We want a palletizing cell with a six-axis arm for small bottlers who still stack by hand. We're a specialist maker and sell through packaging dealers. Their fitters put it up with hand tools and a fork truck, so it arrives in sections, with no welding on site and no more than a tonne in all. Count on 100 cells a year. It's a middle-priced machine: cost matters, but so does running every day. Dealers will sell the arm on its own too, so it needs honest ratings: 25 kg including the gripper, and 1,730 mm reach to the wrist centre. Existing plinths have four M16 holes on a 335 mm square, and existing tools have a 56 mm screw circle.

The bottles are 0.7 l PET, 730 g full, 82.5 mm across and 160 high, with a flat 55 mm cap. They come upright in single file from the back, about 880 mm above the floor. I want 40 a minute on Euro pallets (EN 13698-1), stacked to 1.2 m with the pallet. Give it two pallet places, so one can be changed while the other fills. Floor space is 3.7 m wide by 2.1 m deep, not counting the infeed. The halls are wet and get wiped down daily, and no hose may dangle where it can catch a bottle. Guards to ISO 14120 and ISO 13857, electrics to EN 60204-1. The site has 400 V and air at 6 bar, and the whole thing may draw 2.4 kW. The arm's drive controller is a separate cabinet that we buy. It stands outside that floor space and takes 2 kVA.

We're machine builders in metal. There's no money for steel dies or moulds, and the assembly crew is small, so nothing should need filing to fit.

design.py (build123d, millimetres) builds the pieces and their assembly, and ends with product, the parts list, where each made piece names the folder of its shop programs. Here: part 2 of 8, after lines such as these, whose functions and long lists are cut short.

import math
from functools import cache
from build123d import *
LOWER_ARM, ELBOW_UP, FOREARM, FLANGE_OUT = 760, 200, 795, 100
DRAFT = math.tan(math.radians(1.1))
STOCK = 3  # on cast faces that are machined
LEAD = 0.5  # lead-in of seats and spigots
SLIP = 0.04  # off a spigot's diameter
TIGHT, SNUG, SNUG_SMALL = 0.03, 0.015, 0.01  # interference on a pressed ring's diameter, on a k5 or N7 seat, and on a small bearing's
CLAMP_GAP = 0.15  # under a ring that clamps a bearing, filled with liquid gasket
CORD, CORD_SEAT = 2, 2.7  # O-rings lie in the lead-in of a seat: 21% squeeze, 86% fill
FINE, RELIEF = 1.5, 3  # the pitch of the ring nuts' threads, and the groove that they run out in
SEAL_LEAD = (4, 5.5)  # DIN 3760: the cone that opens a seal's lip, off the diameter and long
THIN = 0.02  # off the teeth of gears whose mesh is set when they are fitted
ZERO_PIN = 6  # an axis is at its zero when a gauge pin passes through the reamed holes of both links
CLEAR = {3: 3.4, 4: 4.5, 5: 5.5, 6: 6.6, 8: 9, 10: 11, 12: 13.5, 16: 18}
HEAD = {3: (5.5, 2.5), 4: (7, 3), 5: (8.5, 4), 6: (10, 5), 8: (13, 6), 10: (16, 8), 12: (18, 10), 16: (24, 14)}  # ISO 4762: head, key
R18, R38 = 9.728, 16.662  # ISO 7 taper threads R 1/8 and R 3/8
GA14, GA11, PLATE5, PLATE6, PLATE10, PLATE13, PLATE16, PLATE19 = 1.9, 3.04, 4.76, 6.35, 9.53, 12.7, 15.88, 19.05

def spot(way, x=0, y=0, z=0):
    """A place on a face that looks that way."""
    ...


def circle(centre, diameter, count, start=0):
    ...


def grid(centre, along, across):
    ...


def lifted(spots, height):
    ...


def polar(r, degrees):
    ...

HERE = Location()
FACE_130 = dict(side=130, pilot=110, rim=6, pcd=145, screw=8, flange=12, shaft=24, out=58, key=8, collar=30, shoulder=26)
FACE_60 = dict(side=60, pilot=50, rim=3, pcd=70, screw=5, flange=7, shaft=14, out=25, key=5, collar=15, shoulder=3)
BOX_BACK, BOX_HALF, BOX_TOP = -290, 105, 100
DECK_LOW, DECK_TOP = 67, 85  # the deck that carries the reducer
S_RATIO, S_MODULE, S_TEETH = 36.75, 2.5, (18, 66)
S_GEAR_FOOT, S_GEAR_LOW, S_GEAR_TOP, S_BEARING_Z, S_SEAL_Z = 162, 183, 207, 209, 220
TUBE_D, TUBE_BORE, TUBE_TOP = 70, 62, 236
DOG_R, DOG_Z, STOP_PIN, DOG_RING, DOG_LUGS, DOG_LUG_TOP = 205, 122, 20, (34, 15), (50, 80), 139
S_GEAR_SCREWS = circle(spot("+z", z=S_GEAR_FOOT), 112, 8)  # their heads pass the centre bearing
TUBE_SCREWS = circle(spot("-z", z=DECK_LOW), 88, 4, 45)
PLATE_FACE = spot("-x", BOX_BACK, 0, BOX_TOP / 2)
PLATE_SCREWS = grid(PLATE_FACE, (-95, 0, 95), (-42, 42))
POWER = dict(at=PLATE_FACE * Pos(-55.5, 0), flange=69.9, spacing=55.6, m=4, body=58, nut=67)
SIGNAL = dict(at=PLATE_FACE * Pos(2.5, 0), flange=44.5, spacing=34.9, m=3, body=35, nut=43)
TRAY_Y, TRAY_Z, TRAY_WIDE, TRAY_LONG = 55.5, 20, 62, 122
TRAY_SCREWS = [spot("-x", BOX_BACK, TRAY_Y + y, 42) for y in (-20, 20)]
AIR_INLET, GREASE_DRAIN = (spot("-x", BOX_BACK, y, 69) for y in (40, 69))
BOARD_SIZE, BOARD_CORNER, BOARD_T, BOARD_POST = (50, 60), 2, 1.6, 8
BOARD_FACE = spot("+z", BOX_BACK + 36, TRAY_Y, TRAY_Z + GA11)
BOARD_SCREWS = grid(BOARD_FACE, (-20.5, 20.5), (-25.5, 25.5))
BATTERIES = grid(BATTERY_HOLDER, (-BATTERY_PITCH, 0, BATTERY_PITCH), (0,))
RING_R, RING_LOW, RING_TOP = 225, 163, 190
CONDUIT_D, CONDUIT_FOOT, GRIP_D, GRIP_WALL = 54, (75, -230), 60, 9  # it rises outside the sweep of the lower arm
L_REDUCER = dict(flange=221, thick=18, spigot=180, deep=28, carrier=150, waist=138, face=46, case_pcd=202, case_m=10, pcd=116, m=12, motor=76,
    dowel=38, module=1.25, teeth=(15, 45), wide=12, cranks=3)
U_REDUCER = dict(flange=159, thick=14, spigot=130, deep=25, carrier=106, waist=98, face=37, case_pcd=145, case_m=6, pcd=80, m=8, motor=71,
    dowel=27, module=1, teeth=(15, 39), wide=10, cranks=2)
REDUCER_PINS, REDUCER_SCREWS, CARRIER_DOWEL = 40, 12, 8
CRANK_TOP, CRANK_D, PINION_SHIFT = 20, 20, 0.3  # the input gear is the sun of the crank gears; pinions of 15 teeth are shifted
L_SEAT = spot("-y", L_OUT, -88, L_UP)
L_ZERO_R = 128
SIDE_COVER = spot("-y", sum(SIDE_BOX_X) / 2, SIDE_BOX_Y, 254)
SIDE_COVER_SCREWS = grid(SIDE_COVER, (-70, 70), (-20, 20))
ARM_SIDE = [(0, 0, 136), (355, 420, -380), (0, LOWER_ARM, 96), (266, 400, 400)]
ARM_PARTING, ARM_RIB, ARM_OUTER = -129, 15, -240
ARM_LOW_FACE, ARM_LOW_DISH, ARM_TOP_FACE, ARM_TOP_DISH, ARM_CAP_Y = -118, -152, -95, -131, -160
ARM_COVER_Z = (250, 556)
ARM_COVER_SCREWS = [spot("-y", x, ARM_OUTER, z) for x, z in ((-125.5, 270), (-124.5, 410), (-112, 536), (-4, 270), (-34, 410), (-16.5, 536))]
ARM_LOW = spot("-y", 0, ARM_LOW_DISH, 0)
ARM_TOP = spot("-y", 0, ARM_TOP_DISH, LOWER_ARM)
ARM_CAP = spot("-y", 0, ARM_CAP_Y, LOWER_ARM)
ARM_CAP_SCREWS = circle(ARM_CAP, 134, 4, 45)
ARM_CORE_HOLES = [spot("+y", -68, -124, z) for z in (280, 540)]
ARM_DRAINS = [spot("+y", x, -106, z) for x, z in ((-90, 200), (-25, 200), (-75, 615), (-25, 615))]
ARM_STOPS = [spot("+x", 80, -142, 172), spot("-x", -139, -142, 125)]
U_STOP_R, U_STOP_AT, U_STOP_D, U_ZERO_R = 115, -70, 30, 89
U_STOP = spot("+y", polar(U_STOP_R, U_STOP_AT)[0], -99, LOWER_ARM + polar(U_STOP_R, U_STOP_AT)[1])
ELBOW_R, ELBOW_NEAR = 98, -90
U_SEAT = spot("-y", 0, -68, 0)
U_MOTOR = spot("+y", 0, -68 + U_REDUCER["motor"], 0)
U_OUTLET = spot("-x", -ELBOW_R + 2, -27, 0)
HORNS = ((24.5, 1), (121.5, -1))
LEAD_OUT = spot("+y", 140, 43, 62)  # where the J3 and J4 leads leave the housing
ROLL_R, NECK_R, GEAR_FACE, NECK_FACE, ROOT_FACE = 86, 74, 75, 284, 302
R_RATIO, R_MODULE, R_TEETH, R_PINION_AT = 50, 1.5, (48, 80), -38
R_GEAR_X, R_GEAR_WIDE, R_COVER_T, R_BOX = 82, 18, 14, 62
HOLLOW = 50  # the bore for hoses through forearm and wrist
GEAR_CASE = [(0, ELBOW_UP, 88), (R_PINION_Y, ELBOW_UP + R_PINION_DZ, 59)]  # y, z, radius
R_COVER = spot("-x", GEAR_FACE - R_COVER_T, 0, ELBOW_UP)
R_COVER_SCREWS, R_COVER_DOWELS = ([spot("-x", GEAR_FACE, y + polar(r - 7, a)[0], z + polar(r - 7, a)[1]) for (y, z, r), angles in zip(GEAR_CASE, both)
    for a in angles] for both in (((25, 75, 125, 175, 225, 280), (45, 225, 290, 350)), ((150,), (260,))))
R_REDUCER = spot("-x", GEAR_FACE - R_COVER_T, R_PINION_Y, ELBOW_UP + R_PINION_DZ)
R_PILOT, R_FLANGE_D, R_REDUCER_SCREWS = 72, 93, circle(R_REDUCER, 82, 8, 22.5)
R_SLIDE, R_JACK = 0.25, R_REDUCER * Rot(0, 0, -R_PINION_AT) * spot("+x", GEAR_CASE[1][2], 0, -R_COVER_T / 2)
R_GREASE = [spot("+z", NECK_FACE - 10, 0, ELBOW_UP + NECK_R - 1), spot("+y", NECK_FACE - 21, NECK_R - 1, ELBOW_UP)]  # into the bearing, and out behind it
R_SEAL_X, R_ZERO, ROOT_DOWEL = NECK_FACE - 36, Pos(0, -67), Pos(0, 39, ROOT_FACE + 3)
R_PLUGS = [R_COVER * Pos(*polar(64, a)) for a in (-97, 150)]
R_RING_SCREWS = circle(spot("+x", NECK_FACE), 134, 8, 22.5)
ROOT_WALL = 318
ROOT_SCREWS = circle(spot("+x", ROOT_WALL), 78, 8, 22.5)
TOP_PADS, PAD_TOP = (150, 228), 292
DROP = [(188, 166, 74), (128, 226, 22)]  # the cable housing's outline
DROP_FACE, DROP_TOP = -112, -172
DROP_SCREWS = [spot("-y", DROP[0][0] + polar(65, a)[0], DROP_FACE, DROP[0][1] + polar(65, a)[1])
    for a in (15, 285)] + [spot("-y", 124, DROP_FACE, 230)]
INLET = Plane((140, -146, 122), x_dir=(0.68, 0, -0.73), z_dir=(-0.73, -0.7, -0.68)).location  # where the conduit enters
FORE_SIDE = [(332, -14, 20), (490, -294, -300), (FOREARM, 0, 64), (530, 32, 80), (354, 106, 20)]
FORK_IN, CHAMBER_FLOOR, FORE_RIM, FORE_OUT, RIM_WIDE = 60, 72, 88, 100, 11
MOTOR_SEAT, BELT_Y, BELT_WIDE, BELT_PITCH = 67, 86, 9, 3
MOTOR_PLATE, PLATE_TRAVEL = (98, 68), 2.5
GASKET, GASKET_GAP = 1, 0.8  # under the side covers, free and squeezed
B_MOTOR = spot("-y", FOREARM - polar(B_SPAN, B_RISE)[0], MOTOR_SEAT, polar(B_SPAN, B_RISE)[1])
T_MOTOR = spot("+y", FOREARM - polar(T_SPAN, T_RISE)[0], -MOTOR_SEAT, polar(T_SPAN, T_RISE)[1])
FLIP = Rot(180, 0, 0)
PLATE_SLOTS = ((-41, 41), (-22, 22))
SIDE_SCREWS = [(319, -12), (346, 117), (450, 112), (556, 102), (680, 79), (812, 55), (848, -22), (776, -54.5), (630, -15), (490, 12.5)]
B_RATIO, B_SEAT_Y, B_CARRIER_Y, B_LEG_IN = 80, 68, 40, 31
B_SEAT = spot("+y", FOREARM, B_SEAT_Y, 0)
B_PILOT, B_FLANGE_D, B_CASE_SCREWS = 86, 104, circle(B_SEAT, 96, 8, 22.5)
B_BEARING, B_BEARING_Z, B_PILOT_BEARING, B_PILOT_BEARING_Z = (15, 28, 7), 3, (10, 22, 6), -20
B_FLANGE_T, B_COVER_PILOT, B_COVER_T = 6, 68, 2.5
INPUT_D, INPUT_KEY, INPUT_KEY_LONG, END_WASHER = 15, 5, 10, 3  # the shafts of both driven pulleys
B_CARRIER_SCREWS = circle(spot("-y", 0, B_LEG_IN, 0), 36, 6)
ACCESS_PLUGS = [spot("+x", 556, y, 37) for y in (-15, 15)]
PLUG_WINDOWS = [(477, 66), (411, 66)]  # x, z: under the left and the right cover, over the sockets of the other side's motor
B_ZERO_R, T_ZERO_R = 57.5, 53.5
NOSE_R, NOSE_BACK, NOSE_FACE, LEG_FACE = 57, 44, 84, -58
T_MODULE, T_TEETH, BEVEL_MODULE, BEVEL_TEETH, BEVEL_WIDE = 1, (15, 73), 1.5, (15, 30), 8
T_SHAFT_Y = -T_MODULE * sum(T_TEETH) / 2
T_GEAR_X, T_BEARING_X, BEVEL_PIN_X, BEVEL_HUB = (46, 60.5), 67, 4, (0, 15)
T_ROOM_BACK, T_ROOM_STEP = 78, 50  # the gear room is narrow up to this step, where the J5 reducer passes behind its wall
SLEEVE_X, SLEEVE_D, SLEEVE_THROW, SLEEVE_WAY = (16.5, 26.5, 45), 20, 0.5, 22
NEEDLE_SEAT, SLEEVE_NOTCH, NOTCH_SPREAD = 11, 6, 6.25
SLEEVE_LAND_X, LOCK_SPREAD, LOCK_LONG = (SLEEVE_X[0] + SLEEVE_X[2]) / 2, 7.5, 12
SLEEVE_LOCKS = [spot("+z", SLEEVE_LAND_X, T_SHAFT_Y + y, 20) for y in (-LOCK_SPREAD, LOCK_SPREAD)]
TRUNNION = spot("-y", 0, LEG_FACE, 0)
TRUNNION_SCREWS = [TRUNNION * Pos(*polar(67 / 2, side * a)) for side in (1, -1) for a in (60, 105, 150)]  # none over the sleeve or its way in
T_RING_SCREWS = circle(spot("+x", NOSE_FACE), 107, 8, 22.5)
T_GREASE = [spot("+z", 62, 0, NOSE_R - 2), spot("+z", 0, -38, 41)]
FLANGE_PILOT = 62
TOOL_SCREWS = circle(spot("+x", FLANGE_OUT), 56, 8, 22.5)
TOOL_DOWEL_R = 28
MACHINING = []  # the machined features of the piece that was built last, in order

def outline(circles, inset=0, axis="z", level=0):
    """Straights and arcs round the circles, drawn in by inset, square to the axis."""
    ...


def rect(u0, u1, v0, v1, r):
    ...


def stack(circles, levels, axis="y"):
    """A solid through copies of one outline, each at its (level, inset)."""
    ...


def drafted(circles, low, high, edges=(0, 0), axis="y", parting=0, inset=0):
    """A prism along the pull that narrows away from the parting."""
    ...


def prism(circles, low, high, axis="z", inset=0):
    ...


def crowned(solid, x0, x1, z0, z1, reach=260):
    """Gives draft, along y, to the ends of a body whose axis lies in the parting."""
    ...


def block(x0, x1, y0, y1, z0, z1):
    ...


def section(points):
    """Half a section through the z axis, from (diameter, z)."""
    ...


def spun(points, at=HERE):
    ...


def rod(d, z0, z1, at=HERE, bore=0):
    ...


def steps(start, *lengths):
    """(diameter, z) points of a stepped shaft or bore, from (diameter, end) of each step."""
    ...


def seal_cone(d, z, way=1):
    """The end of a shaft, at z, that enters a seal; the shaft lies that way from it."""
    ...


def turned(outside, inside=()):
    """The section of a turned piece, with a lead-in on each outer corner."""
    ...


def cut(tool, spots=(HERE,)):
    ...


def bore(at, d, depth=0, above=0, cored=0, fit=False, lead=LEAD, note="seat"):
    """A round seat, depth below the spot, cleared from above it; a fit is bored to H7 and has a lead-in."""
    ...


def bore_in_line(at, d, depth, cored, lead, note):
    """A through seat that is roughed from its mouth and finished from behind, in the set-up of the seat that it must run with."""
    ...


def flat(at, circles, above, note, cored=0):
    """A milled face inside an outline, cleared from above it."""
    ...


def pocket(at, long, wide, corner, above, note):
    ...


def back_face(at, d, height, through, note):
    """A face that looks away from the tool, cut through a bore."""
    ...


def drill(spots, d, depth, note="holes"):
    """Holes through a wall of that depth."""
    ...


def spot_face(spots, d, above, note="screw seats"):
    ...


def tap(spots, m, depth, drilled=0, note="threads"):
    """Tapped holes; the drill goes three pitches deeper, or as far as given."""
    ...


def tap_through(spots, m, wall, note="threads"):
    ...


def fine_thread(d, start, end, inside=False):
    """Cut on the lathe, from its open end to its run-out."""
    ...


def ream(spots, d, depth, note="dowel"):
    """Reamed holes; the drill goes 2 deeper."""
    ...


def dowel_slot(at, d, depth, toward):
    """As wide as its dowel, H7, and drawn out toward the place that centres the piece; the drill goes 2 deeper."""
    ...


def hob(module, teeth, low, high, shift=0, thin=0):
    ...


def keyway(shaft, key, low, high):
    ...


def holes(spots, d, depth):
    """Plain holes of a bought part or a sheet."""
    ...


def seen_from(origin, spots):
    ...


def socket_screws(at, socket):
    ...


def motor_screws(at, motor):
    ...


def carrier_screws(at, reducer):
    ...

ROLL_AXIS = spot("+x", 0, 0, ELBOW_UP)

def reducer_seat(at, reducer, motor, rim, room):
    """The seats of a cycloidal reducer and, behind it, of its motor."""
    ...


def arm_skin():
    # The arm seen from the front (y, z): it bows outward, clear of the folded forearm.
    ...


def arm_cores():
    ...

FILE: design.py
def make_lower_arm():
    with BuildPart() as arm:
        add(arm_skin())
        add(arm_cores(), mode=Mode.SUBTRACT)
        for reducer, dish, face, seat in ((L_REDUCER, ARM_LOW, ARM_LOW_FACE, L_SEAT), (U_REDUCER, ARM_TOP, ARM_TOP_FACE, U_SEAT)):
            inner, carrier = spot("+y", 0, face, dish.position.Z), seat.position.Y - reducer["face"]
            bore(inner, 2 * reducer["carrier"] - 10, above=STOCK + 4, note="joint face")
            bore(inner, reducer["carrier"], face - carrier, fit=True, note="carrier pilot")
            bore(dish, reducer["pcd"] + 28, above=STOCK + 1, note="screw seats")
            drill(carrier_screws(dish, reducer), CLEAR[reducer["m"]], carrier - dish.position.Y + 2, "carrier screws")
            tap_through([dish], R38, carrier - dish.position.Y + 2, "grease inlet")
            floor = spot("+y", 0, carrier, dish.position.Z)
            dowel_slot(floor * Pos(reducer["dowel"], 0), CARRIER_DOWEL, 11, toward=floor)
        for at in ARM_CORE_HOLES:
            bore(at, 48, above=14, cored=36, note="core plug seat")
            bore(at, 44, 9, cored=36, fit=True, note="core plug")
        pocket(spot("-y", -62, ARM_OUTER, 400), 210, 450, 41, above=STOCK + 1, note="cover face")
        tap(ARM_COVER_SCREWS, 5, 11, note="cover screws")
        bore(ARM_CAP, 152, above=28, cored=100, note="cap face")
        tap(ARM_CAP_SCREWS, 5, 11, note="cap screws")
        drill(ARM_DRAINS, 9, 82, "drain holes")
        tap(ARM_STOPS, 8, 14, note="buffer")
        spot_face([U_STOP], U_STOP_D + 10, 8, "bumper seat")
        tap([U_STOP], 12, 22, note="bumper")
        for face, outer, z in ((ARM_LOW_FACE, -187, -L_ZERO_R), (ARM_TOP_FACE, -164, LOWER_ARM + U_ZERO_R)):
            ream([spot("+y", 0, face, z)], ZERO_PIN, 26, "J2 and J3 zero")
            drill([spot("-y", 0, outer, z)], CLEAR[ZERO_PIN], face - outer - 24, "way for the zero pin")
    return arm.part


@cache
def elbow_skin():
    beam = [(0, 0, 78), (118, 30, 40), (232, 140, 36), (130, 170, 46), (62, 96, -20)]
    (y0, z0, r0), (y1, z1, r1) = GEAR_CASE
    case = [(0, z0, r0 + 1), (2, z1, r1 + 3), (y1, z1, r1 + 1)]
    with BuildPart() as skin:
        add(drafted([(0, 0, ELBOW_R)], ELBOW_NEAR, U_MOTOR.position.Y + STOCK, (3, 2)))
        add(drafted(beam, -64, 44, (14, 14)) - spun([(0, 0), (182, 0), (190, 60), (0, 60)], U_MOTOR * Pos(0, 0, STOCK)))
        add(crowned(spun([(0, 100), (2 * ROLL_R, 100), (2 * ROLL_R, 236), (2 * ROLL_R - 6, 246), (2 * NECK_R + 6, 254), (2 * NECK_R, 262),
            (2 * NECK_R, 300), (0, 300)], ROLL_AXIS), 0, NECK_FACE + STOCK + 1, 0, 400))
        add(crowned(prism(case, 50, 150, "x"), GEAR_FACE - STOCK - 2, 122, 0, 400))
        add(drafted(DROP, DROP_FACE - STOCK, 0, inset=-2))
        for x in TOP_PADS:
            add(drafted(rect(x - 14, x + 14, 240, PAD_TOP + STOCK, 5), -58, 58, (3, 3)))
        add(drafted([(-60, 50, 30), (-42, 62, 24), (-138, 78, 13)], -44, 4, (6, 3)))  # the lug behind the joint
        for angle, way in HORNS:
            horn = [(*polar(r, angle + way * math.degrees(math.asin(off / r))), 3) for r, off in ((90, 3), (117, 3), (92, 42))]
            add(drafted(horn[::way], ELBOW_NEAR + 2, 0))
    return skin.part


@cache
def elbow_cores():
    joint = spun([(0, 60), (150, 60), (154, 22), (154, STOCK), (124, STOCK), (122, -34), (118, -48), (104, -50), (104, -68), (102, -100), (0, -100)],
        U_SEAT)
    with BuildPart() as room:
        add(crowned(spun([(0, 30), (140, 30), (140, 105), (80, 105), (80, 122), (154, 122), (154, 234), (98, 246), (98, 330), (0, 330)], ROLL_AXIS),
            36, 324, 0, 400))
        add(drafted([(186, 168, 55)], DROP_FACE - 40, 0))
        add(prism([(124, 40, 26), (210, 130, 24), (150, 140, 20), (106, 66, 14)], -54, 34, "y"))
        add(drafted([(LEAD_OUT.position.X, LEAD_OUT.position.Z, 17)], 0, 70))
    return [room.part, joint]


def make_elbow():
    neck, gear = ROLL_AXIS * Pos(0, 0, NECK_FACE - CLAMP_GAP), spot("-x", GEAR_FACE, 0, ELBOW_UP)
    with BuildPart() as elbow:
        add(elbow_skin())
        add(elbow_cores(), mode=Mode.SUBTRACT)
        reducer_seat(U_SEAT, U_REDUCER, U_MOTOR, 23, 32)
        ream([spot("-y", 0, ELBOW_NEAR, U_ZERO_R)], ZERO_PIN, 12, "J3 zero")
        pocket(spot("-y", 184, DROP_FACE, 170), 200, 200, 26, above=STOCK + 1, note="cable cover face")
        tap(DROP_SCREWS, 5, 12, note="cable cover screws")
        bore(LEAD_OUT, 46, above=2, cored=31, note="grommet seat")
        bore(LEAD_OUT, 38, 11, cored=31, note="grommet")
        bore(neck, 2 * NECK_R + 20, above=STOCK + 2, cored=94, note="neck")
        bore(neck, 120, 18 - CLAMP_GAP, cored=94, fit=True, note="roll bearing")
        bore(ROLL_AXIS * Pos(0, 0, NECK_FACE - 18), 110, NECK_FACE - 18 - R_SEAL_X, cored=94, fit=True, note="bearing seal")
        spot_face(R_GREASE, 12, 5, "grease screw seats")
        for at, deep in zip(R_GREASE, (15, 22)):
            tap([at], 6, 9, deep, "bearing grease")
        ream([neck * R_ZERO], ZERO_PIN, 10, "J4 zero")
        tap([ROLL_AXIS * s for s in seen_from(spot("+x"), R_RING_SCREWS)], 5, 12, note="bearing ring screws")
        flat(gear, [(y, ELBOW_UP - z, r + 1.5) for y, z, r in GEAR_CASE], STOCK + 3, "gear cover face", 140)
        bore(gear, 147, 33, cored=76, note="gear room")
        bore(R_REDUCER * Pos(0, 0, -R_COVER_T), 80, 37, note="pinion room")
        bore(gear * Pos(0, 0, -33), 90, 15, cored=76, fit=True, note="inner seal")
        tap(R_COVER_SCREWS, 5, 13, note="gear cover screws")
        ream(R_COVER_DOWELS, 5, 8)
        spot_face([U_OUTLET], 22, 4, "plug seat")
        tap([U_OUTLET], R38, 12, 38, "J3 grease outlet")
        for x in TOP_PADS:
            pocket(spot("+z", x, 0, PAD_TOP), 50, 140, 20, above=STOCK + 1, note="equipment pad")
            tap(grid(spot("+z", x, 0, PAD_TOP), (0,), (-42, 42)), 6, 12, note="equipment screws")
    return elbow.part


@cache
def forearm_skin():
    with BuildPart() as skin:
        add(drafted(FORE_SIDE, -FORE_RIM - STOCK, FORE_RIM + STOCK))
        add(crowned(spun([(0, 280), (2 * NECK_R, 280), (2 * NECK_R, 314), (2 * NECK_R - 8, 322), (2 * NECK_R - 40, 352), (0, 352)], spot("+x")),
            ROOT_FACE - 7, 400, -200, 200))
        for side in (-1, 1):
            add(stack(FORE_SIDE, [(side * CHAMBER_FLOOR, RIM_WIDE + 0.4), (side * 100, RIM_WIDE - 0.2)]), mode=Mode.SUBTRACT)
    return skin.part


@cache
def forearm_cores():
    fork = [(331, -120, 10), (880, -120, 10), (880, 150, 10), (566, 150, 10), (548, 32, -8), (331, 14, 10)]
    motors = [(342, 37, 8), (540, 37, 8), (540, 92, 8), (360, 106, 8)]
    with BuildPart() as core:
        add(drafted(fork, -FORK_IN, FORK_IN))
        add([prism(motors, -FORK_IN + 2, FORK_IN - 2, "y"), block(ROOT_WALL + STOCK, 350, -46, 46, 0, 47)])
        add(crowned(rod(56, 240, 340, spot("+x")), 250, 400, -100, 100))
        add([rod(20, -20, 6, at) for at in ACCESS_PLUGS])
        for at, side, (u, v) in zip((B_MOTOR, T_MOTOR), (1, -1), PLUG_WINDOWS):
            x, z = at.position.X, at.position.Z
            add(drafted(rect(x - 34, x + 34, z - 32, z + 32, 5), *sorted((50 * side, 110 * side))))
            add(drafted(rect(u - 26, u + 26, v - 25, v + 25, 10), *sorted((50 * side, 110 * side))))
            add(drafted([(FOREARM, 0, 38)], *sorted((50 * side, 110 * side))))
    return [core.part]


def make_forearm():
    root = spot("-x", ROOT_FACE + 3)
    with BuildPart() as forearm:
        add(forearm_skin())
        add(forearm_cores(), mode=Mode.SUBTRACT)
        bore(spot("-x", ROOT_FACE - 2), 2 * NECK_R + 20, above=6, cored=52, note="root face")
        bore(spot("-x", ROOT_FACE - 2), 100, 5, cored=52, fit=True, note="roll shaft pilot")
        bore(root, 62, ROOT_WALL - ROOT_FACE + 2, cored=52, note="hose way")
        back_face(spot("-x", ROOT_WALL), 94, 4, 62, "screw seats")
        drill([s * FLIP * Pos(0, 0, ROOT_WALL - ROOT_FACE - 3) for s in ROOT_SCREWS], CLEAR[8], ROOT_WALL - ROOT_FACE, "root screws")
        for way, side, motor in (("+y", 1, B_MOTOR), ("-y", -1, T_MOTOR)):
            pocket(spot(way, 585, side * FORE_RIM, 32), 620, 270, 41, above=STOCK + 1, note="cover face")
            tap([spot(way, x, side * FORE_RIM, z) for x, z in SIDE_SCREWS], 4, 10, note="cover screws")
            pocket(motor * FLIP, MOTOR_PLATE[0] + 6, MOTOR_PLATE[1] + 2, 5, above=FORE_RIM - MOTOR_SEAT, note="motor plate seat")
            tap_through(grid(motor * FLIP, *PLATE_SLOTS), 4, MOTOR_SEAT - FORK_IN + 2, "motor plate screws")
        bore(B_SEAT, B_FLANGE_D + 1, above=5, cored=72, note="J5 reducer flange")
        bore_in_line(B_SEAT, B_PILOT, 9, 72, LEAD, "J5 reducer pilot")
        tap_through(B_CASE_SCREWS, 4, B_SEAT_Y - FORK_IN, "J5 reducer screws")
        bore(spot("-y", FOREARM, -CHAMBER_FLOOR, 0), 100 - TIGHT, 10, cored=72, fit=True, note="wrist bearing")
        bore(spot("-y", FOREARM, -CHAMBER_FLOOR + 10, 0), 95, 3, cored=72, note="bearing shoulder")
        ream([spot("+x") * ROOT_DOWEL * FLIP], 6, 8.5)
        ream([spot("+x", ROOT_FACE - 2) * R_ZERO * FLIP], ZERO_PIN, 32, "J4 zero")  # the pin goes in from the front, under the box
        ream([spot("+y", FOREARM + B_ZERO_R, FORE_RIM)], 4, FORE_RIM - FORK_IN + 1, "J5 zero")
    return forearm.part


@cache
def wrist_skin():
    with BuildPart() as skin:
        add(drafted([(0, 0, 44), (54, -22, 22), (54, 22, 22)], LEG_FACE - STOCK, B_CARRIER_Y + 2 + STOCK, (2, 2)))
        add(crowned(spun([(0, 30), (2 * NOSE_R - 30, 30), (2 * NOSE_R, NOSE_BACK + 6), (2 * NOSE_R, 100), (0, 100)], spot("+x")), 36,
            NOSE_FACE + STOCK + 1, -100, 100))
    return skin.part


@cache
def wrist_cores():
    with BuildPart() as core:
        add(drafted(rect(-70, 35, -75, 75, 8), -16, B_LEG_IN - STOCK))
        add(crowned(spun([(0, 30), *steps(30, (50, 48), (T_ROOM_BACK - 2 * STOCK, T_ROOM_STEP + STOCK), (78, 130)), (0, 130)], spot("+x")), 0, 120, -100, 100))
        add(drafted([(0, 0, 23)], -90, 0))
    return [core.part]


def make_wrist():
    nose, sleeve = spot("+x", NOSE_FACE - CLAMP_GAP), spot("-x", SLEEVE_X[1], T_SHAFT_Y, SLEEVE_THROW)
    with BuildPart() as wrist:
        add(wrist_skin())
        add(wrist_cores(), mode=Mode.SUBTRACT)
        pocket(TRUNNION * Pos(18, 0), 170, 130, 26, above=STOCK + 1, note="trunnion face")
        bore(TRUNNION, 52, -LEG_FACE - 14, cored=42, fit=True, note="bevel gear room")
        bore(spot("-y", 0, B_LEG_IN, 0), 49, above=STOCK + 1, note="carrier screw seats")
        tap(TRUNNION_SCREWS, 4, 10, note="trunnion screws")
        bore(spot("+y", 0, B_CARRIER_Y + 2, 0), 92, above=14, note="reducer face")
        bore(spot("+y", 0, B_CARRIER_Y + 2, 0), 60, 2, fit=True, note="carrier pilot")
        drill([s * FLIP * Pos(0, 0, B_CARRIER_Y - B_LEG_IN) for s in B_CARRIER_SCREWS], CLEAR[6], B_CARRIER_Y - B_LEG_IN + STOCK, "carrier screws")
        bore(nose, 2 * NOSE_R + 20, above=STOCK + 2, cored=74, note="nose")
        bore(nose, 100, NOSE_FACE - CLAMP_GAP - T_BEARING_X, cored=74, fit=True, note="flange bearing")
        bore(spot("+x", T_ROOM_STEP), 88, above=T_BEARING_X - T_ROOM_STEP, cored=46, note="gear room")
        bore(spot("+x", T_ROOM_STEP), T_ROOM_BACK, T_ROOM_STEP - T_GEAR_X[0] + 1, cored=46, note="back of the gear room")
        bore(spot("+x", T_GEAR_X[0] - 1), 63, 5, cored=46, fit=True, note="rear seal")
        bore(spot("+x", T_GEAR_X[0] - 6), 56, 6, cored=46, note="hose way")
        spot_face([sleeve], SLEEVE_WAY, NOSE_BACK + SLEEVE_X[1], "way for the sleeve")
        bore(sleeve, SLEEVE_D, T_GEAR_X[1] + 1.5 - SLEEVE_X[1], fit=True, lead=0, note="sleeve seat")
        spot_face(SLEEVE_LOCKS, 5, 25, "ways for the lock screws")
        tap(SLEEVE_LOCKS, 4, 15, 17, "sleeve locks")
        ream([spot("+y", B_ZERO_R, NOSE_R)], 4, 6, "J5 zero")
        ream([nose * Pos(0, -T_ZERO_R)], 3, 6, "J6 zero")
        tap(T_RING_SCREWS, 3, 9, note="bearing ring screws")
        spot_face(T_GREASE, 12, 5, "grease screw seats")
        tap(T_GREASE, 6, 9, 18, "grease inlets")
    return wrist.part


@cache
def side_cover_skin(side):
    edge = FORE_RIM * DRAFT
    rim = [(side * (FORE_RIM + 4 + polar(8, a)[1]), edge + 10.2 - polar(10, a)[0]) for a in (22, 45, 68, 90)]  # its rounded edge
    with BuildPart() as skin:
        add(stack(FORE_SIDE, [(side * (FORE_RIM - STOCK), edge), (side * (FORE_RIM + 4), edge + 0.2), *rim]))
        add(stack([(FOREARM, 0, 48)], [(side * (FORE_OUT - 1), 0), (side * (FORE_OUT + 2), 3)]))  # the boss on the wrist's axis
    return skin.part


def side_cover_cores(side):
    hollow = stack(FORE_SIDE, [(side * (FORE_RIM - 18), 14), (side * (FORE_RIM - STOCK), 13.5), (side * (FORE_RIM + 5), 14),
        (side * (FORE_OUT - 4), 17)])
    return [hollow + stack([(FOREARM, 0, 44)], [(side * (FORE_OUT - 5), 0), (side * (FORE_OUT - 2), 3)])]  # under the boss, for the pulley's end screw


def side_cover(side):
    back = "-y" if side > 0 else "+y"
    with BuildPart() as cover:
        add(side_cover_skin(side))
        add(side_cover_cores(side), mode=Mode.SUBTRACT)
        pocket(spot(back, 585, side * (FORE_RIM + GASKET_GAP), 32), 620, 270, 41, above=STOCK + 4, note="joint face")
        spot_face(side_screws(side), 12, 8)
        drill(side_screws(side), CLEAR[4], 4, "cover screws")
    return cover.part


def side_screws(side):
    return [spot("+y" if side > 0 else "-y", x, side * (FORE_RIM + 4), z) for x, z in SIDE_SCREWS]


def make_left_cover():
    return side_cover(1)


def make_right_cover():
    return side_cover(-1)


# ================================================================ Turned pieces, each along its own z
def make_cable_tube():
    """Stands in the base and leads the harness through J1; z is the height in the base."""
    with BuildPart() as tube:
        revolve(turned([*steps(DECK_LOW - 6, (100, DECK_LOW)), (TUBE_D - SLIP, DECK_LOW), *seal_cone(TUBE_D - SLIP, TUBE_TOP, -1)],
            steps(DECK_LOW - 6, (TUBE_BORE, TUBE_TOP))), Axis.Z)
        drill(lifted(TUBE_SCREWS, 6), CLEAR[5], 6)
    return tube.part


def make_centre_gear():
    top = S_BEARING_Z + 10
    with BuildPart() as gear:
        revolve(turned(steps(S_GEAR_FOOT - 3, (96 - SLIP, S_GEAR_FOOT), (124, S_GEAR_LOW), (S_MODULE * (S_TEETH[1] + 2), S_GEAR_TOP),
            (86, S_BEARING_Z), (80 + TIGHT, top)), steps(S_GEAR_FOOT - 3, (TUBE_D + 2, top))), Axis.Z)
        seats = lifted(S_GEAR_SCREWS, 33)
        spot_face(seats, 11, S_GEAR_TOP - S_GEAR_FOOT - 33)
        drill(seats, CLEAR[6], 33)
        hob(S_MODULE, S_TEETH[1], S_GEAR_LOW, S_GEAR_TOP)
    return gear.part


def keyed_pinion(module, teeth, wide, shaft, key, thin=0):
    with BuildPart() as pinion:
        revolve(turned(steps(0, (module * (teeth + 2), wide)), steps(0, (shaft, wide))), Axis.Z)
        keyway(shaft, key, 0, wide)
        hob(module, teeth, 0, wide, thin=thin)
    return pinion.part


S_PINION_WIDE, R_PINION_WIDE, R_OUT_D, R_OUT_KEY = 32.5, 20, 20, 6


def make_base_pinion():
    return keyed_pinion(S_MODULE, S_TEETH[0], S_PINION_WIDE, FACE_130["shaft"], FACE_130["key"])


def make_roll_pinion():
    return keyed_pinion(R_MODULE, R_TEETH[0], R_PINION_WIDE, R_OUT_D, R_OUT_KEY, THIN)


def input_gear(r):
    """z runs from the motor's face into the reducer."""
    shaft, start, out, end = FACE_130["shaft"], FACE_130["shoulder"], FACE_130["out"], r["motor"] + CRANK_TOP
    module, teeth = r["module"], r["teeth"][0]
    with BuildPart() as gear:
        revolve(turned(steps(start, (40, out + 0.5), (30, out + 4), (module * (teeth - 2.2), end - r["wide"]), (module * (teeth + 2 + 2 * PINION_SHIFT), end)),
            steps(start, (shaft, out - 9), (32, out - 3), (shaft, out + 0.5), (CLEAR[6], end))), Axis.Z)
        keyway(shaft, FACE_130["key"], start, out - 9)
        hob(module, teeth, end - r["wide"], end, PINION_SHIFT)
    return gear.part


def make_shoulder_input_gear():
    return input_gear(L_REDUCER)


def make_elbow_input_gear():
    return input_gear(U_REDUCER)


ALONG_X = spot("+x")
ROLL_TUBE, ROLL_START, ROLL_BEARING_X, HARNESS_HOLE_X = 72, 96, NECK_FACE - 18, 219
# Ring nuts clamp the inner rings of the J4 and J6 bearings, with 30 and 15 kN, and go on with thread locker.
# Each is centred on its bearing's seat and is the track of a seal; the thread runs from its open end to its run-out
ROLL_THREAD, ROLL_THREAD_X = 76, (R_SEAL_X - SEAL_LEAD[1], ROLL_BEARING_X - 9)
FLANGE_THREAD, FLANGE_THREAD_X = 68, (FLANGE_OUT - 5, NOSE_FACE + 1.5)


def make_roll_shaft():
    """z is the distance along the forearm."""
    start, end = ROLL_THREAD_X
    with BuildPart() as shaft:
        revolve(turned(steps(ROLL_START, (ROLL_TUBE - SLIP, start), (ROLL_THREAD, end), (ROLL_THREAD - 2.5, end + RELIEF), (80 + SNUG, NECK_FACE - 2),
            (96, NECK_FACE + 1), (100 - SLIP, ROOT_FACE + 3)), steps(ROLL_START, (HOLLOW, ROOT_FACE + 3))), Axis.Z)
        fine_thread(ROLL_THREAD, start, end)
        ream([ROOT_DOWEL], 6, 8)
        tap(circle(spot("+z", z=ROOT_FACE + 3), 78, 8, 22.5), 8, 14, 17.5, "forearm screws")
        tap(circle(spot("-z", z=ROLL_START), 61, 8), 5, 12, note="gear screws")
        drill([spot("+x", ROLL_TUBE / 2, 0, HARNESS_HOLE_X)], 25, 15, "wrist harness")
    return shaft.part


def make_roll_nut():
    start, end = ROLL_THREAD_X
    with BuildPart() as nut:
        revolve(turned([*seal_cone(90 - SLIP, start), (90 - SLIP, ROLL_BEARING_X)], steps(start, (ROLL_THREAD, end), (80.1, ROLL_BEARING_X))), Axis.Z)
        fine_thread(ROLL_THREAD, start, end, inside=True)
        drill(circle(spot("-z", z=start), 81.5, 8), 3, 4, "pin spanner holes")
    return nut.part


def make_roll_gear():
    back, front = GEAR_FACE - R_COVER_T - 1, R_GEAR_X + R_GEAR_WIDE
    with BuildPart() as gear:
        revolve(turned([*seal_cone(80 - SLIP, back), (80 - SLIP, R_GEAR_X), *steps(R_GEAR_X, (R_MODULE * (R_TEETH[1] + 2), front))],
            steps(back, (HOLLOW, ROLL_START), (ROLL_TUBE, front))), Axis.Z)
        drill(circle(spot("-z", z=back), 61, 8), CLEAR[5], ROLL_START - back)
        hob(R_MODULE, R_TEETH[1], R_GEAR_X, front, thin=THIN)
    return gear.part


R_RING_T, R_RING_SEAT = 14, 8


def make_roll_ring():
    """Clamps the roll bearing's outer ring and holds the front seal."""
    with BuildPart() as ring:
        revolve(turned(steps(-2, (120 - SLIP, 0), (2 * NECK_R, R_RING_T)), steps(-2, (106, 2), (120, R_RING_T))), Axis.Z)
        seats = lifted(seen_from(spot("+x", NECK_FACE), R_RING_SCREWS), R_RING_SEAT)
        spot_face(seats, 9.5, R_RING_T - R_RING_SEAT)
        drill(seats, CLEAR[5], R_RING_SEAT)
        drill([R_ZERO * Pos(0, 0, R_RING_T)], CLEAR[ZERO_PIN], R_RING_T, "way for the zero pin")
    return ring.part


def make_input_cover():
    """Closes the J5 reducer and carries the bearing next to its pulley; z runs outward from the reducer's seat."""
    _, seat, wide = B_BEARING
    face, top = B_FLANGE_T + B_COVER_T, B_BEARING_Z + wide + 1.5
    with BuildPart() as cover:
        revolve(turned(steps(B_BEARING_Z, (B_COVER_PILOT - SLIP, B_FLANGE_T), (B_FLANGE_D, face), (40, top)),
            steps(B_BEARING_Z, (seat - SNUG, B_BEARING_Z + wide), (24, top))), Axis.Z)
        drill(lifted(seen_from(B_SEAT, B_CASE_SCREWS), face), CLEAR[4], B_COVER_T)
    return cover.part


TRUNNION_SEAT, TRUNNION_NOSE, BEVEL_BEARING, BEVEL_SEAT, BEVEL_GROOVE = 12, 26.5, (11, 24), 32, 33.7


def make_trunnion():
    """Carries the wrist in the right prong, and the bevel pinion in its middle; z runs outward from the wrist."""
    wall = CHAMBER_FLOOR + LEG_FACE
    with BuildPart() as trunnion:
        revolve(turned(steps(-1, (52 - SLIP, 0), (80 + TIGHT, wall), (85, wall + 3), (44, TRUNNION_NOSE)),
            steps(-1, (47, 7), (BEVEL_SEAT - SNUG, BEVEL_BEARING[0] - 1.3), (BEVEL_GROOVE, BEVEL_BEARING[0]), (BEVEL_SEAT - SNUG, BEVEL_BEARING[1]),
                (27, TRUNNION_NOSE))), Axis.Z)
        seats = lifted(seen_from(TRUNNION, TRUNNION_SCREWS), TRUNNION_SEAT)
        spot_face(seats, 8, wall + 3 - TRUNNION_SEAT)
        drill(seats, CLEAR[4], TRUNNION_SEAT)
    return trunnion.part


def make_twist_pinion():
    teeth = (SLEEVE_X[2] + 0.1, T_GEAR_X[1] - 0.5)
    with BuildPart() as pinion:
        revolve(turned(steps(BEVEL_HUB[0], (10, BEVEL_HUB[1]), (12, teeth[0]), (T_MODULE * (T_TEETH[0] + 2 + 2 * PINION_SHIFT), teeth[1]))), Axis.Z)
        drill([spot("-x", -5, 0, BEVEL_PIN_X)], 4, 10, "spring pin")
        hob(T_MODULE, T_TEETH[0], *teeth, PINION_SHIFT, THIN)
    return pinion.part


def make_pinion_sleeve():
    """Its thick side, +y, faces the lock screws."""
    back, shoulder, front = SLEEVE_X
    with BuildPart() as sleeve:
        revolve(turned(steps(back, (SLEEVE_WAY - 0.3, shoulder), (SLEEVE_D - SLIP, front))), Axis.Z)
        for way, end in (("+z", front), ("-z", back)):
            bore(spot(way, 0, -SLEEVE_THROW, end), 16, NEEDLE_SEAT, fit=True, note="needle bush")
        drill([spot("+z", 0, -SLEEVE_THROW, front - NEEDLE_SEAT)], 12.5, front - back - 2 * NEEDLE_SEAT, "way through the land")
        spot_face([spot("+y", x, SLEEVE_NOTCH, SLEEVE_LAND_X) for x in (-NOTCH_SPREAD, NOTCH_SPREAD)], 5.5, SLEEVE_D / 2 - SLEEVE_NOTCH, "notches")
    return sleeve.part

def make_flange():
    """The hollow tool flange with its ring gear, which is its widest part; z is the distance from the wrist centre."""
    start, end = FLANGE_THREAD_X
    with BuildPart() as flange:
        revolve(turned([(52, 37.5), (55 - SLIP, 41.5), (55 - SLIP, T_GEAR_X[0]),
            *steps(T_GEAR_X[0], (T_MODULE * (T_TEETH[1] + 2 - 2 * PINION_SHIFT), T_GEAR_X[1]), (68.5, T_GEAR_X[1] + 4), (70 + SNUG, end - RELIEF),
                (FLANGE_THREAD - 2.5, end), (FLANGE_THREAD, start), (FLANGE_PILOT - SLIP, FLANGE_OUT))], steps(37.5, (HOLLOW, FLANGE_OUT))), Axis.Z)
        fine_thread(FLANGE_THREAD, start, end)
        tap(seen_from(ALONG_X, TOOL_SCREWS), 4, 9, note="tool screws")
        ream([Pos(0, TOOL_DOWEL_R, FLANGE_OUT)], 4, 6)
        hob(T_MODULE, T_TEETH[1], *T_GEAR_X, -PINION_SHIFT, THIN)
    return flange.part


def make_flange_nut():
    (start, end), back = FLANGE_THREAD_X, T_BEARING_X + 13
    with BuildPart() as nut:
        revolve(turned([(80 - SLIP, back), (80 - SLIP, start - 4), (77, start)], steps(back, (70.1, end), (FLANGE_THREAD, start))), Axis.Z)
        fine_thread(FLANGE_THREAD, start, end, inside=True)
        drill(circle(spot("+z", z=start), 73, 8), 2.5, 3, "pin spanner holes")
    return nut.part


T_RING_T = 8


def make_flange_ring():
    with BuildPart() as ring:
        revolve(turned(steps(-4, (100 - SLIP, 0), (2 * NOSE_R, T_RING_T)), steps(-4, (90, 0), (95, T_RING_T))), Axis.Z)
        drill(lifted([*seen_from(spot("+x", NOSE_FACE), T_RING_SCREWS), Pos(0, -T_ZERO_R)], T_RING_T), CLEAR[3], T_RING_T)
    return ring.part


# ================================================================ Plates, covers and brackets of the arm
def sheet(circles, thickness):
    extrude(Face(outline(circles)), amount=thickness, dir=(0, 0, 1))


def pierce(spots, d, thickness):
    holes([Pos(s.position.X, s.position.Y, thickness) for s in spots], d, thickness)


def make_gear_cover():
    """Closes the J4 gear room and carries its reducer; z runs forward from its outer face."""
    outer = R_COVER * FLIP
    with BuildPart() as cover:
        extrude(Face(outline(gear_cover_outline())), amount=R_COVER_T, dir=(0, 0, 1))
        inner = lambda spots: [Pos(s.position.X, s.position.Y, R_COVER_T) for s in seen_from(outer, spots)]
        bore(Pos(0, 0, R_COVER_T), 100, 11, fit=True, note="rear seal")
        bore(Pos(0, 0, R_COVER_T - 11), 84, R_COVER_T - 10, note="gear hub")
        seat = [(*polar(way * R_SLIDE, R_PINION_AT), R_PILOT / 2) for way in (-1, 1)]
        flat(inner([R_REDUCER])[0] * Pos(0, 0, -R_COVER_T - 1), seat, R_COVER_T + 1, "reducer seat")
        near, far = inner(R_COVER_DOWELS)
        ream([near], 5, R_COVER_T + 1)
        dowel_slot(far, 5, 9, toward=near)
        tap_through(seen_from(outer, [R_JACK]), 6, GEAR_CASE[1][2] - R_PILOT / 2, "jack screw")
        drill(inner(R_COVER_SCREWS), CLEAR[5], R_COVER_T, "cover screws")
        tap_through(inner(R_REDUCER_SCREWS), 5, R_COVER_T, "reducer screws")
        tap_through(inner(R_PLUGS), R18, R_COVER_T, "grease plugs")
    return cover.part


def gear_cover_outline():
    return [(y, z - ELBOW_UP, r) for y, z, r in GEAR_CASE]


def make_connector_plate():
    with BuildPart() as plate:
        sheet(rect(-102, 102, -48, 48, 5), GA11)
        pierce(seen_from(PLATE_FACE, PLATE_SCREWS), CLEAR[4], GA11)
        pierce(seen_from(PLATE_FACE, TRAY_SCREWS), CLEAR[3], GA11)
        pierce(seen_from(PLATE_FACE, [AIR_INLET]), 14.5, GA11)
        pierce(seen_from(PLATE_FACE, [GREASE_DRAIN]), 16.5, GA11)
        for socket in (POWER, SIGNAL):
            pierce(seen_from(PLATE_FACE, [socket["at"]]), socket["body"] + 1, GA11)
            pierce(seen_from(PLATE_FACE, socket_screws(socket["at"], socket)), CLEAR[socket["m"]], GA11)
    return plate.part


def folded(path, thickness, wide):
    """Sheet bent along a path of corners (x, z) on its middle plane, with an inside radius of one thickness; it is wide along y."""
    MACHINING.append(dict(kind="folded", path=path, thickness=thickness, wide=wide))
    corners = [Vector(x, -wide / 2, z) for x, z in path]
    ways = [(b - a).normalized() for a, b in zip(corners, corners[1:])]
    across = [Vector(-w.Z, 0, w.X) for w in ways]
    mitres = [across[0], *((a + b) / (1 + a.dot(b)) for a, b in zip(across, across[1:])), across[-1]]
    sides = [[c + m * s * thickness / 2 for c, m in zip(corners, mitres)] for s in (1, -1)]
    face = Face(Wire.make_polygon(sides[0] + sides[1][::-1]))
    for k in range(1, len(corners) - 1):
        inner = 0 if ways[k].dot(across[k - 1]) > 0 else 1
        for side, radius in ((inner, thickness), (1 - inner, 2 * thickness)):
            face = face.fillet_2d(radius, [face.vertices().sort_by_distance(sides[side][k])[0]])
    return Solid.extrude(face, (0, wide, 0))


def make_board_tray():
    """x from the connector plate inward, z from the tray's underside."""
    with BuildPart() as tray:
        add(folded([(GA11 / 2, 34), (GA11 / 2, GA11 / 2), (TRAY_LONG, GA11 / 2)], GA11, TRAY_WIDE))
        origin = Pos(BOX_BACK, TRAY_Y, TRAY_Z)
        sheet_holes(seen_from(origin, TRAY_SCREWS + BOARD_SCREWS + BATTERIES[::2]), 3, GA11, tapped=True)
    return tray.part


def sheet_holes(spots, d, thickness, tapped=False):
    MACHINING.append(dict(kind="jig" if tapped else "pierced", spots=spots, d=d, depth=thickness))
    holes(spots, d, thickness + 0.01)


def sheet_slots(spots, d, travel, thickness):
    """Slots that run along the bends."""
    MACHINING.append(dict(kind="slotted", spots=spots, d=d, travel=travel))
    cut(prism([(-travel / 2, 0, d / 2), (travel / 2, 0, d / 2)], -thickness - 0.01, 0.01), spots)


def make_stop_dog():
    """Slides on its rod; its foot runs over the base's roof and keeps it upright."""
    with BuildPart() as dog:
        sheet(rect(-18, 18, DOG_Z - RING_LOW + 4, DOG_Z - BOX_TOP - 1.5, 3), PLATE19)
        sheet_holes([Pos(0, 0, PLATE19)], STOP_PIN + 0.5, PLATE19, tapped=True)
    return dog.part


def make_box_cover():
    with BuildPart() as cover:
        sheet(rect(-78, 78, -28, 28, 6), GA11)
        pierce(seen_from(SIDE_COVER, SIDE_COVER_SCREWS), CLEAR[5], GA11)
    return cover.part


def make_arm_cover():
    """Keeps the conduit in the lower arm's channel."""
    with BuildPart() as cover:
        add(prism(ARM_SIDE, 0, GA11, inset=1) & block(-200, 200, *ARM_COVER_Z, -1, 5))
        pierce(seen_from(spot("-y"), ARM_COVER_SCREWS), CLEAR[5], GA11)
    return cover.part


def make_arm_cap():
    with BuildPart() as cap:
        sheet([(0, 0, 75)], GA11)
        pierce(seen_from(ARM_CAP, ARM_CAP_SCREWS), CLEAR[5], GA11)
    return cap.part


@cache
def make_motor_plate():
    """Slides on its slots to tension the belt."""
    long, wide = MOTOR_PLATE
    with BuildPart() as plate:
        sheet(rect(-long / 2, long / 2, -wide / 2, wide / 2, 6), PLATE5)
        pierce([HERE], FACE_60["pilot"] + 0.3, PLATE5)
        cut(prism([(-PLATE_TRAVEL, 0, 2.3), (PLATE_TRAVEL, 0, 2.3)], 0, PLATE5), grid(HERE, *PLATE_SLOTS))
        sheet_holes(motor_screws(Pos(0, 0, PLATE5), FACE_60), 5, PLATE5, tapped=True)
    return plate.part


@cache
def make_cover_gasket():
    with BuildPart() as gasket:
        extrude(Face(outline(FORE_SIDE, 1.8), [outline(FORE_SIDE, RIM_WIDE + 1)]), amount=GASKET, dir=(0, 0, 1))
        pierce([Pos(x, z) for x, z in SIDE_SCREWS], 4.2, GASKET)
    return gasket.part


DROP_EAR = 8


def make_cable_cover():
    """The drop-shaped hood on the elbow, with the socket that takes the conduit; in the elbow's frame."""
    rim, cap = DROP, [(192, 162, 46), (134, 226, 5)]
    hood = lambda wall: Solid.make_loft([outline(rim, wall, "y", DROP_FACE + bool(wall)), outline(rim, wall + 2, "y", DROP_FACE - 30),
        outline(cap, wall * 0.8, "y", DROP_TOP + wall)], ruled=True)
    with BuildPart() as cover:
        add([hood(0), spun([(0, -10), (76, -10), (74, 18), (70, 30), (70, 44), (0, 44)], INLET) & block(0, 300, -300, DROP_FACE, 0, 300)])
        add([hood(3) - [rod(18, -2, 70, s) for s in DROP_SCREWS],
            spun([(0, -12), *steps(-12, (CONDUIT_D + 1, 31), (GRIP_D + 2.5, 44 - GRIP_WALL), (GRIP_D, 50)), (0, 50)], INLET)
            & block(0, 300, -300, DROP_FACE - 3, 0, 300)], mode=Mode.SUBTRACT)
        cut(spun([(0, -1), (CLEAR[5], -1), (CLEAR[5], DROP_EAR), (11, DROP_EAR), (11, 70), (0, 70)]), DROP_SCREWS)
    return cover.part


def make_board():
    """Encoder supply and battery backup."""
    with BuildPart() as board:
        sheet(rect(-BOARD_SIZE[0] / 2, BOARD_SIZE[0] / 2, -BOARD_SIZE[1] / 2, BOARD_SIZE[1] / 2, BOARD_CORNER), BOARD_T)
        pierce(seen_from(BOARD_FACE, BOARD_SCREWS), 3.2, BOARD_T)
    return board.part


# ================================================================ Bought parts of the arm
def hexagon(across, low, high):
    return Solid.extrude(Face(Wire.make_polygon([(*polar(across / math.sqrt(3), 60 * k), low) for k in range(6)])), (0, 0, high - low))


@cache
def screw(m, length):
    """ISO 4762."""
    head, key = HEAD[m]
    with BuildPart() as part:
        add(spun([(0, -length), (0.78 * m, -length), (m, 0.11 * m - length), (m, 0), (head, 0), (head, 0.9 * m), (head - 0.2 * m, m), (0, m)]))
        cut(hexagon(key, 0.45 * m, m))
    return part.part


@cache
def make_end_screw():
    """ISO 10642 M5 x 12."""
    with BuildPart() as part:
        revolve(section([(0, -12), (4, -12), (5, -11.5), (5, -3.1), (11.2, 0), (0, 0)]), Axis.Z)
        cut(hexagon(3, -2, 0))
    return part.part


@cache
def make_end_washer():
    with BuildPart() as part:
        revolve(section([(CLEAR[5], 0), (22, 0), (22, END_WASHER), (11.2, END_WASHER), (CLEAR[5], END_WASHER - 2.85)]), Axis.Z)
    return part.part


@cache
def ring(bore_d, outer, wide):
    """A washer, a shim or one ring of a bearing."""
    with BuildPart() as part:
        Cylinder(outer / 2, wide, align=(Align.CENTER, Align.CENTER, Align.MIN))
        Hole(bore_d / 2)
    return part.part


@cache
def dowel(d, long):
    """A parallel pin, m6, placed by its middle."""
    with BuildPart() as part:
        Cylinder(d / 2, long, align=(Align.CENTER, Align.CENTER, Align.MIN))
        chamfer(part.edges().filter_by(GeomType.CIRCLE), 0.1 * d)
    return Pos(0, 0, -long / 2) * part.part


@cache
def inner_ring(bore_d, outer, wide):
    return ring(bore_d, bore_d + 0.32 * (outer - bore_d), wide)


@cache
def outer_ring(bore_d, outer, wide):
    return ring(bore_d + 0.32 * (outer - bore_d) + 0.2, outer, wide)


@cache
def deep_groove(bore_d, outer, wide, ball, ring_):
    """One ring of a floating ball bearing; the balls are a ridge on the inner ring, and keep the outer one in its place."""
    inner = ring_ == "inner"
    plain = (inner_ring if inner else outer_ring)(bore_d, outer, wide)
    with BuildPart() as part:
        add(plain)
        with Locations((0, 0, wide / 2)):
            Torus((bore_d + outer) / 4, ball / 2 if inner else ball / 2 + 0.1, mode=Mode.ADD if inner else Mode.SUBTRACT)
    return part.part


@cache
def crossed_rollers(bore_d, outer, wide, pitch, roller, ring_):
    """One ring of a crossed roller bearing; the rollers are a ridge on the inner ring, and the outer one is split."""
    h, c, edge = roller * 0.707, wide / 2, wide * 0.05
    inner = [(bore_d + 2 * edge, 0), (pitch - 0.5, 0), (pitch - 0.5, c - h), (pitch, c - h), (pitch + 2 * h, c), (pitch, c + h), (pitch - 0.5, c + h),
        (pitch - 0.5, wide),
             (bore_d + 2 * edge, wide), (bore_d, wide - edge), (bore_d, edge)]
    seam = [(outer, c - wide * 0.02), (outer - 0.8, c - wide * 0.02), (outer - 0.8, c + wide * 0.02), (outer, c + wide * 0.02)]
    split_ring = [(pitch + 0.5, 0), (outer - 2 * edge, 0), (outer, edge), *seam, (outer, wide - edge), (outer - 2 * edge, wide), (pitch + 0.5, wide),
                  (pitch + 0.5, c + h), (pitch + 0.5 + 2 * h, c), (pitch + 0.5, c - h)]
    with BuildPart() as part:
        revolve(section(inner if ring_ == "inner" else split_ring), Axis.Z)
    return part.part


@cache
def seal(shaft, outer, wide):
    """DIN 3760 type A; the grease is on the +z side."""
    h = outer - shaft
    with BuildPart() as part:
        revolve(section([(shaft + h * a, wide * b)
            for a, b in ((0.93, 0), (1, 0.1), (1, 0.9), (0.93, 1), (0.74, 1), (0.72, 0.28), (0.32, 0.28), (0.36, 0.9), (0.23, 0.95), (0, 0.72),
            (0.2, 0.28), (0.22, 0))]), Axis.Z)
    return part.part


@cache
def circlip(groove, outer, thick):
    """DIN 471 or 472."""
    with BuildPart() as part:
        add(rod(outer, 0, thick, bore=groove))
        cut(block(-3, 3, 0, outer, 0, thick))
    return part.part


@cache
def taper_plug(d, long, key):
    """DIN 906, its top 1 above the face."""
    with BuildPart() as part:
        add(rod(d, 1 - long, 1))
        cut(hexagon(key, -4, 1))
    return part.part


@cache
def cup(d, deep, wall):
    """A core plug or an end cap, open toward +z."""
    with BuildPart() as part:
        revolve(section([(0, -deep), (d, -deep), (d, 0), (d - 2 * wall, 0), (d - 2 * wall, wall - deep), (0, wall - deep)]), Axis.Z)
    return part.part


@cache
def o_ring(seat):
    """Lies in the lead-in of a bore whose mouth is z = 0."""
    corner = CORD_SEAT * (1 - math.sqrt(0.5))
    with BuildPart() as part:
        with Locations((0, 0, -corner)):
            Torus(seat / 2 + corner, CORD / 2)
    return part.part


@cache
def grommet(way, hole, long, head, high):
    """A bush for cables; its head lies on z = 0."""
    with BuildPart() as part:
        revolve(section([(way + 1, -long), (hole, -long), (hole, 0), *([(head, 0), (head, high)] if high else []), (way + 1, high), (way, high - 1),
            (way, 1 - long)]), Axis.Z)
    return part.part
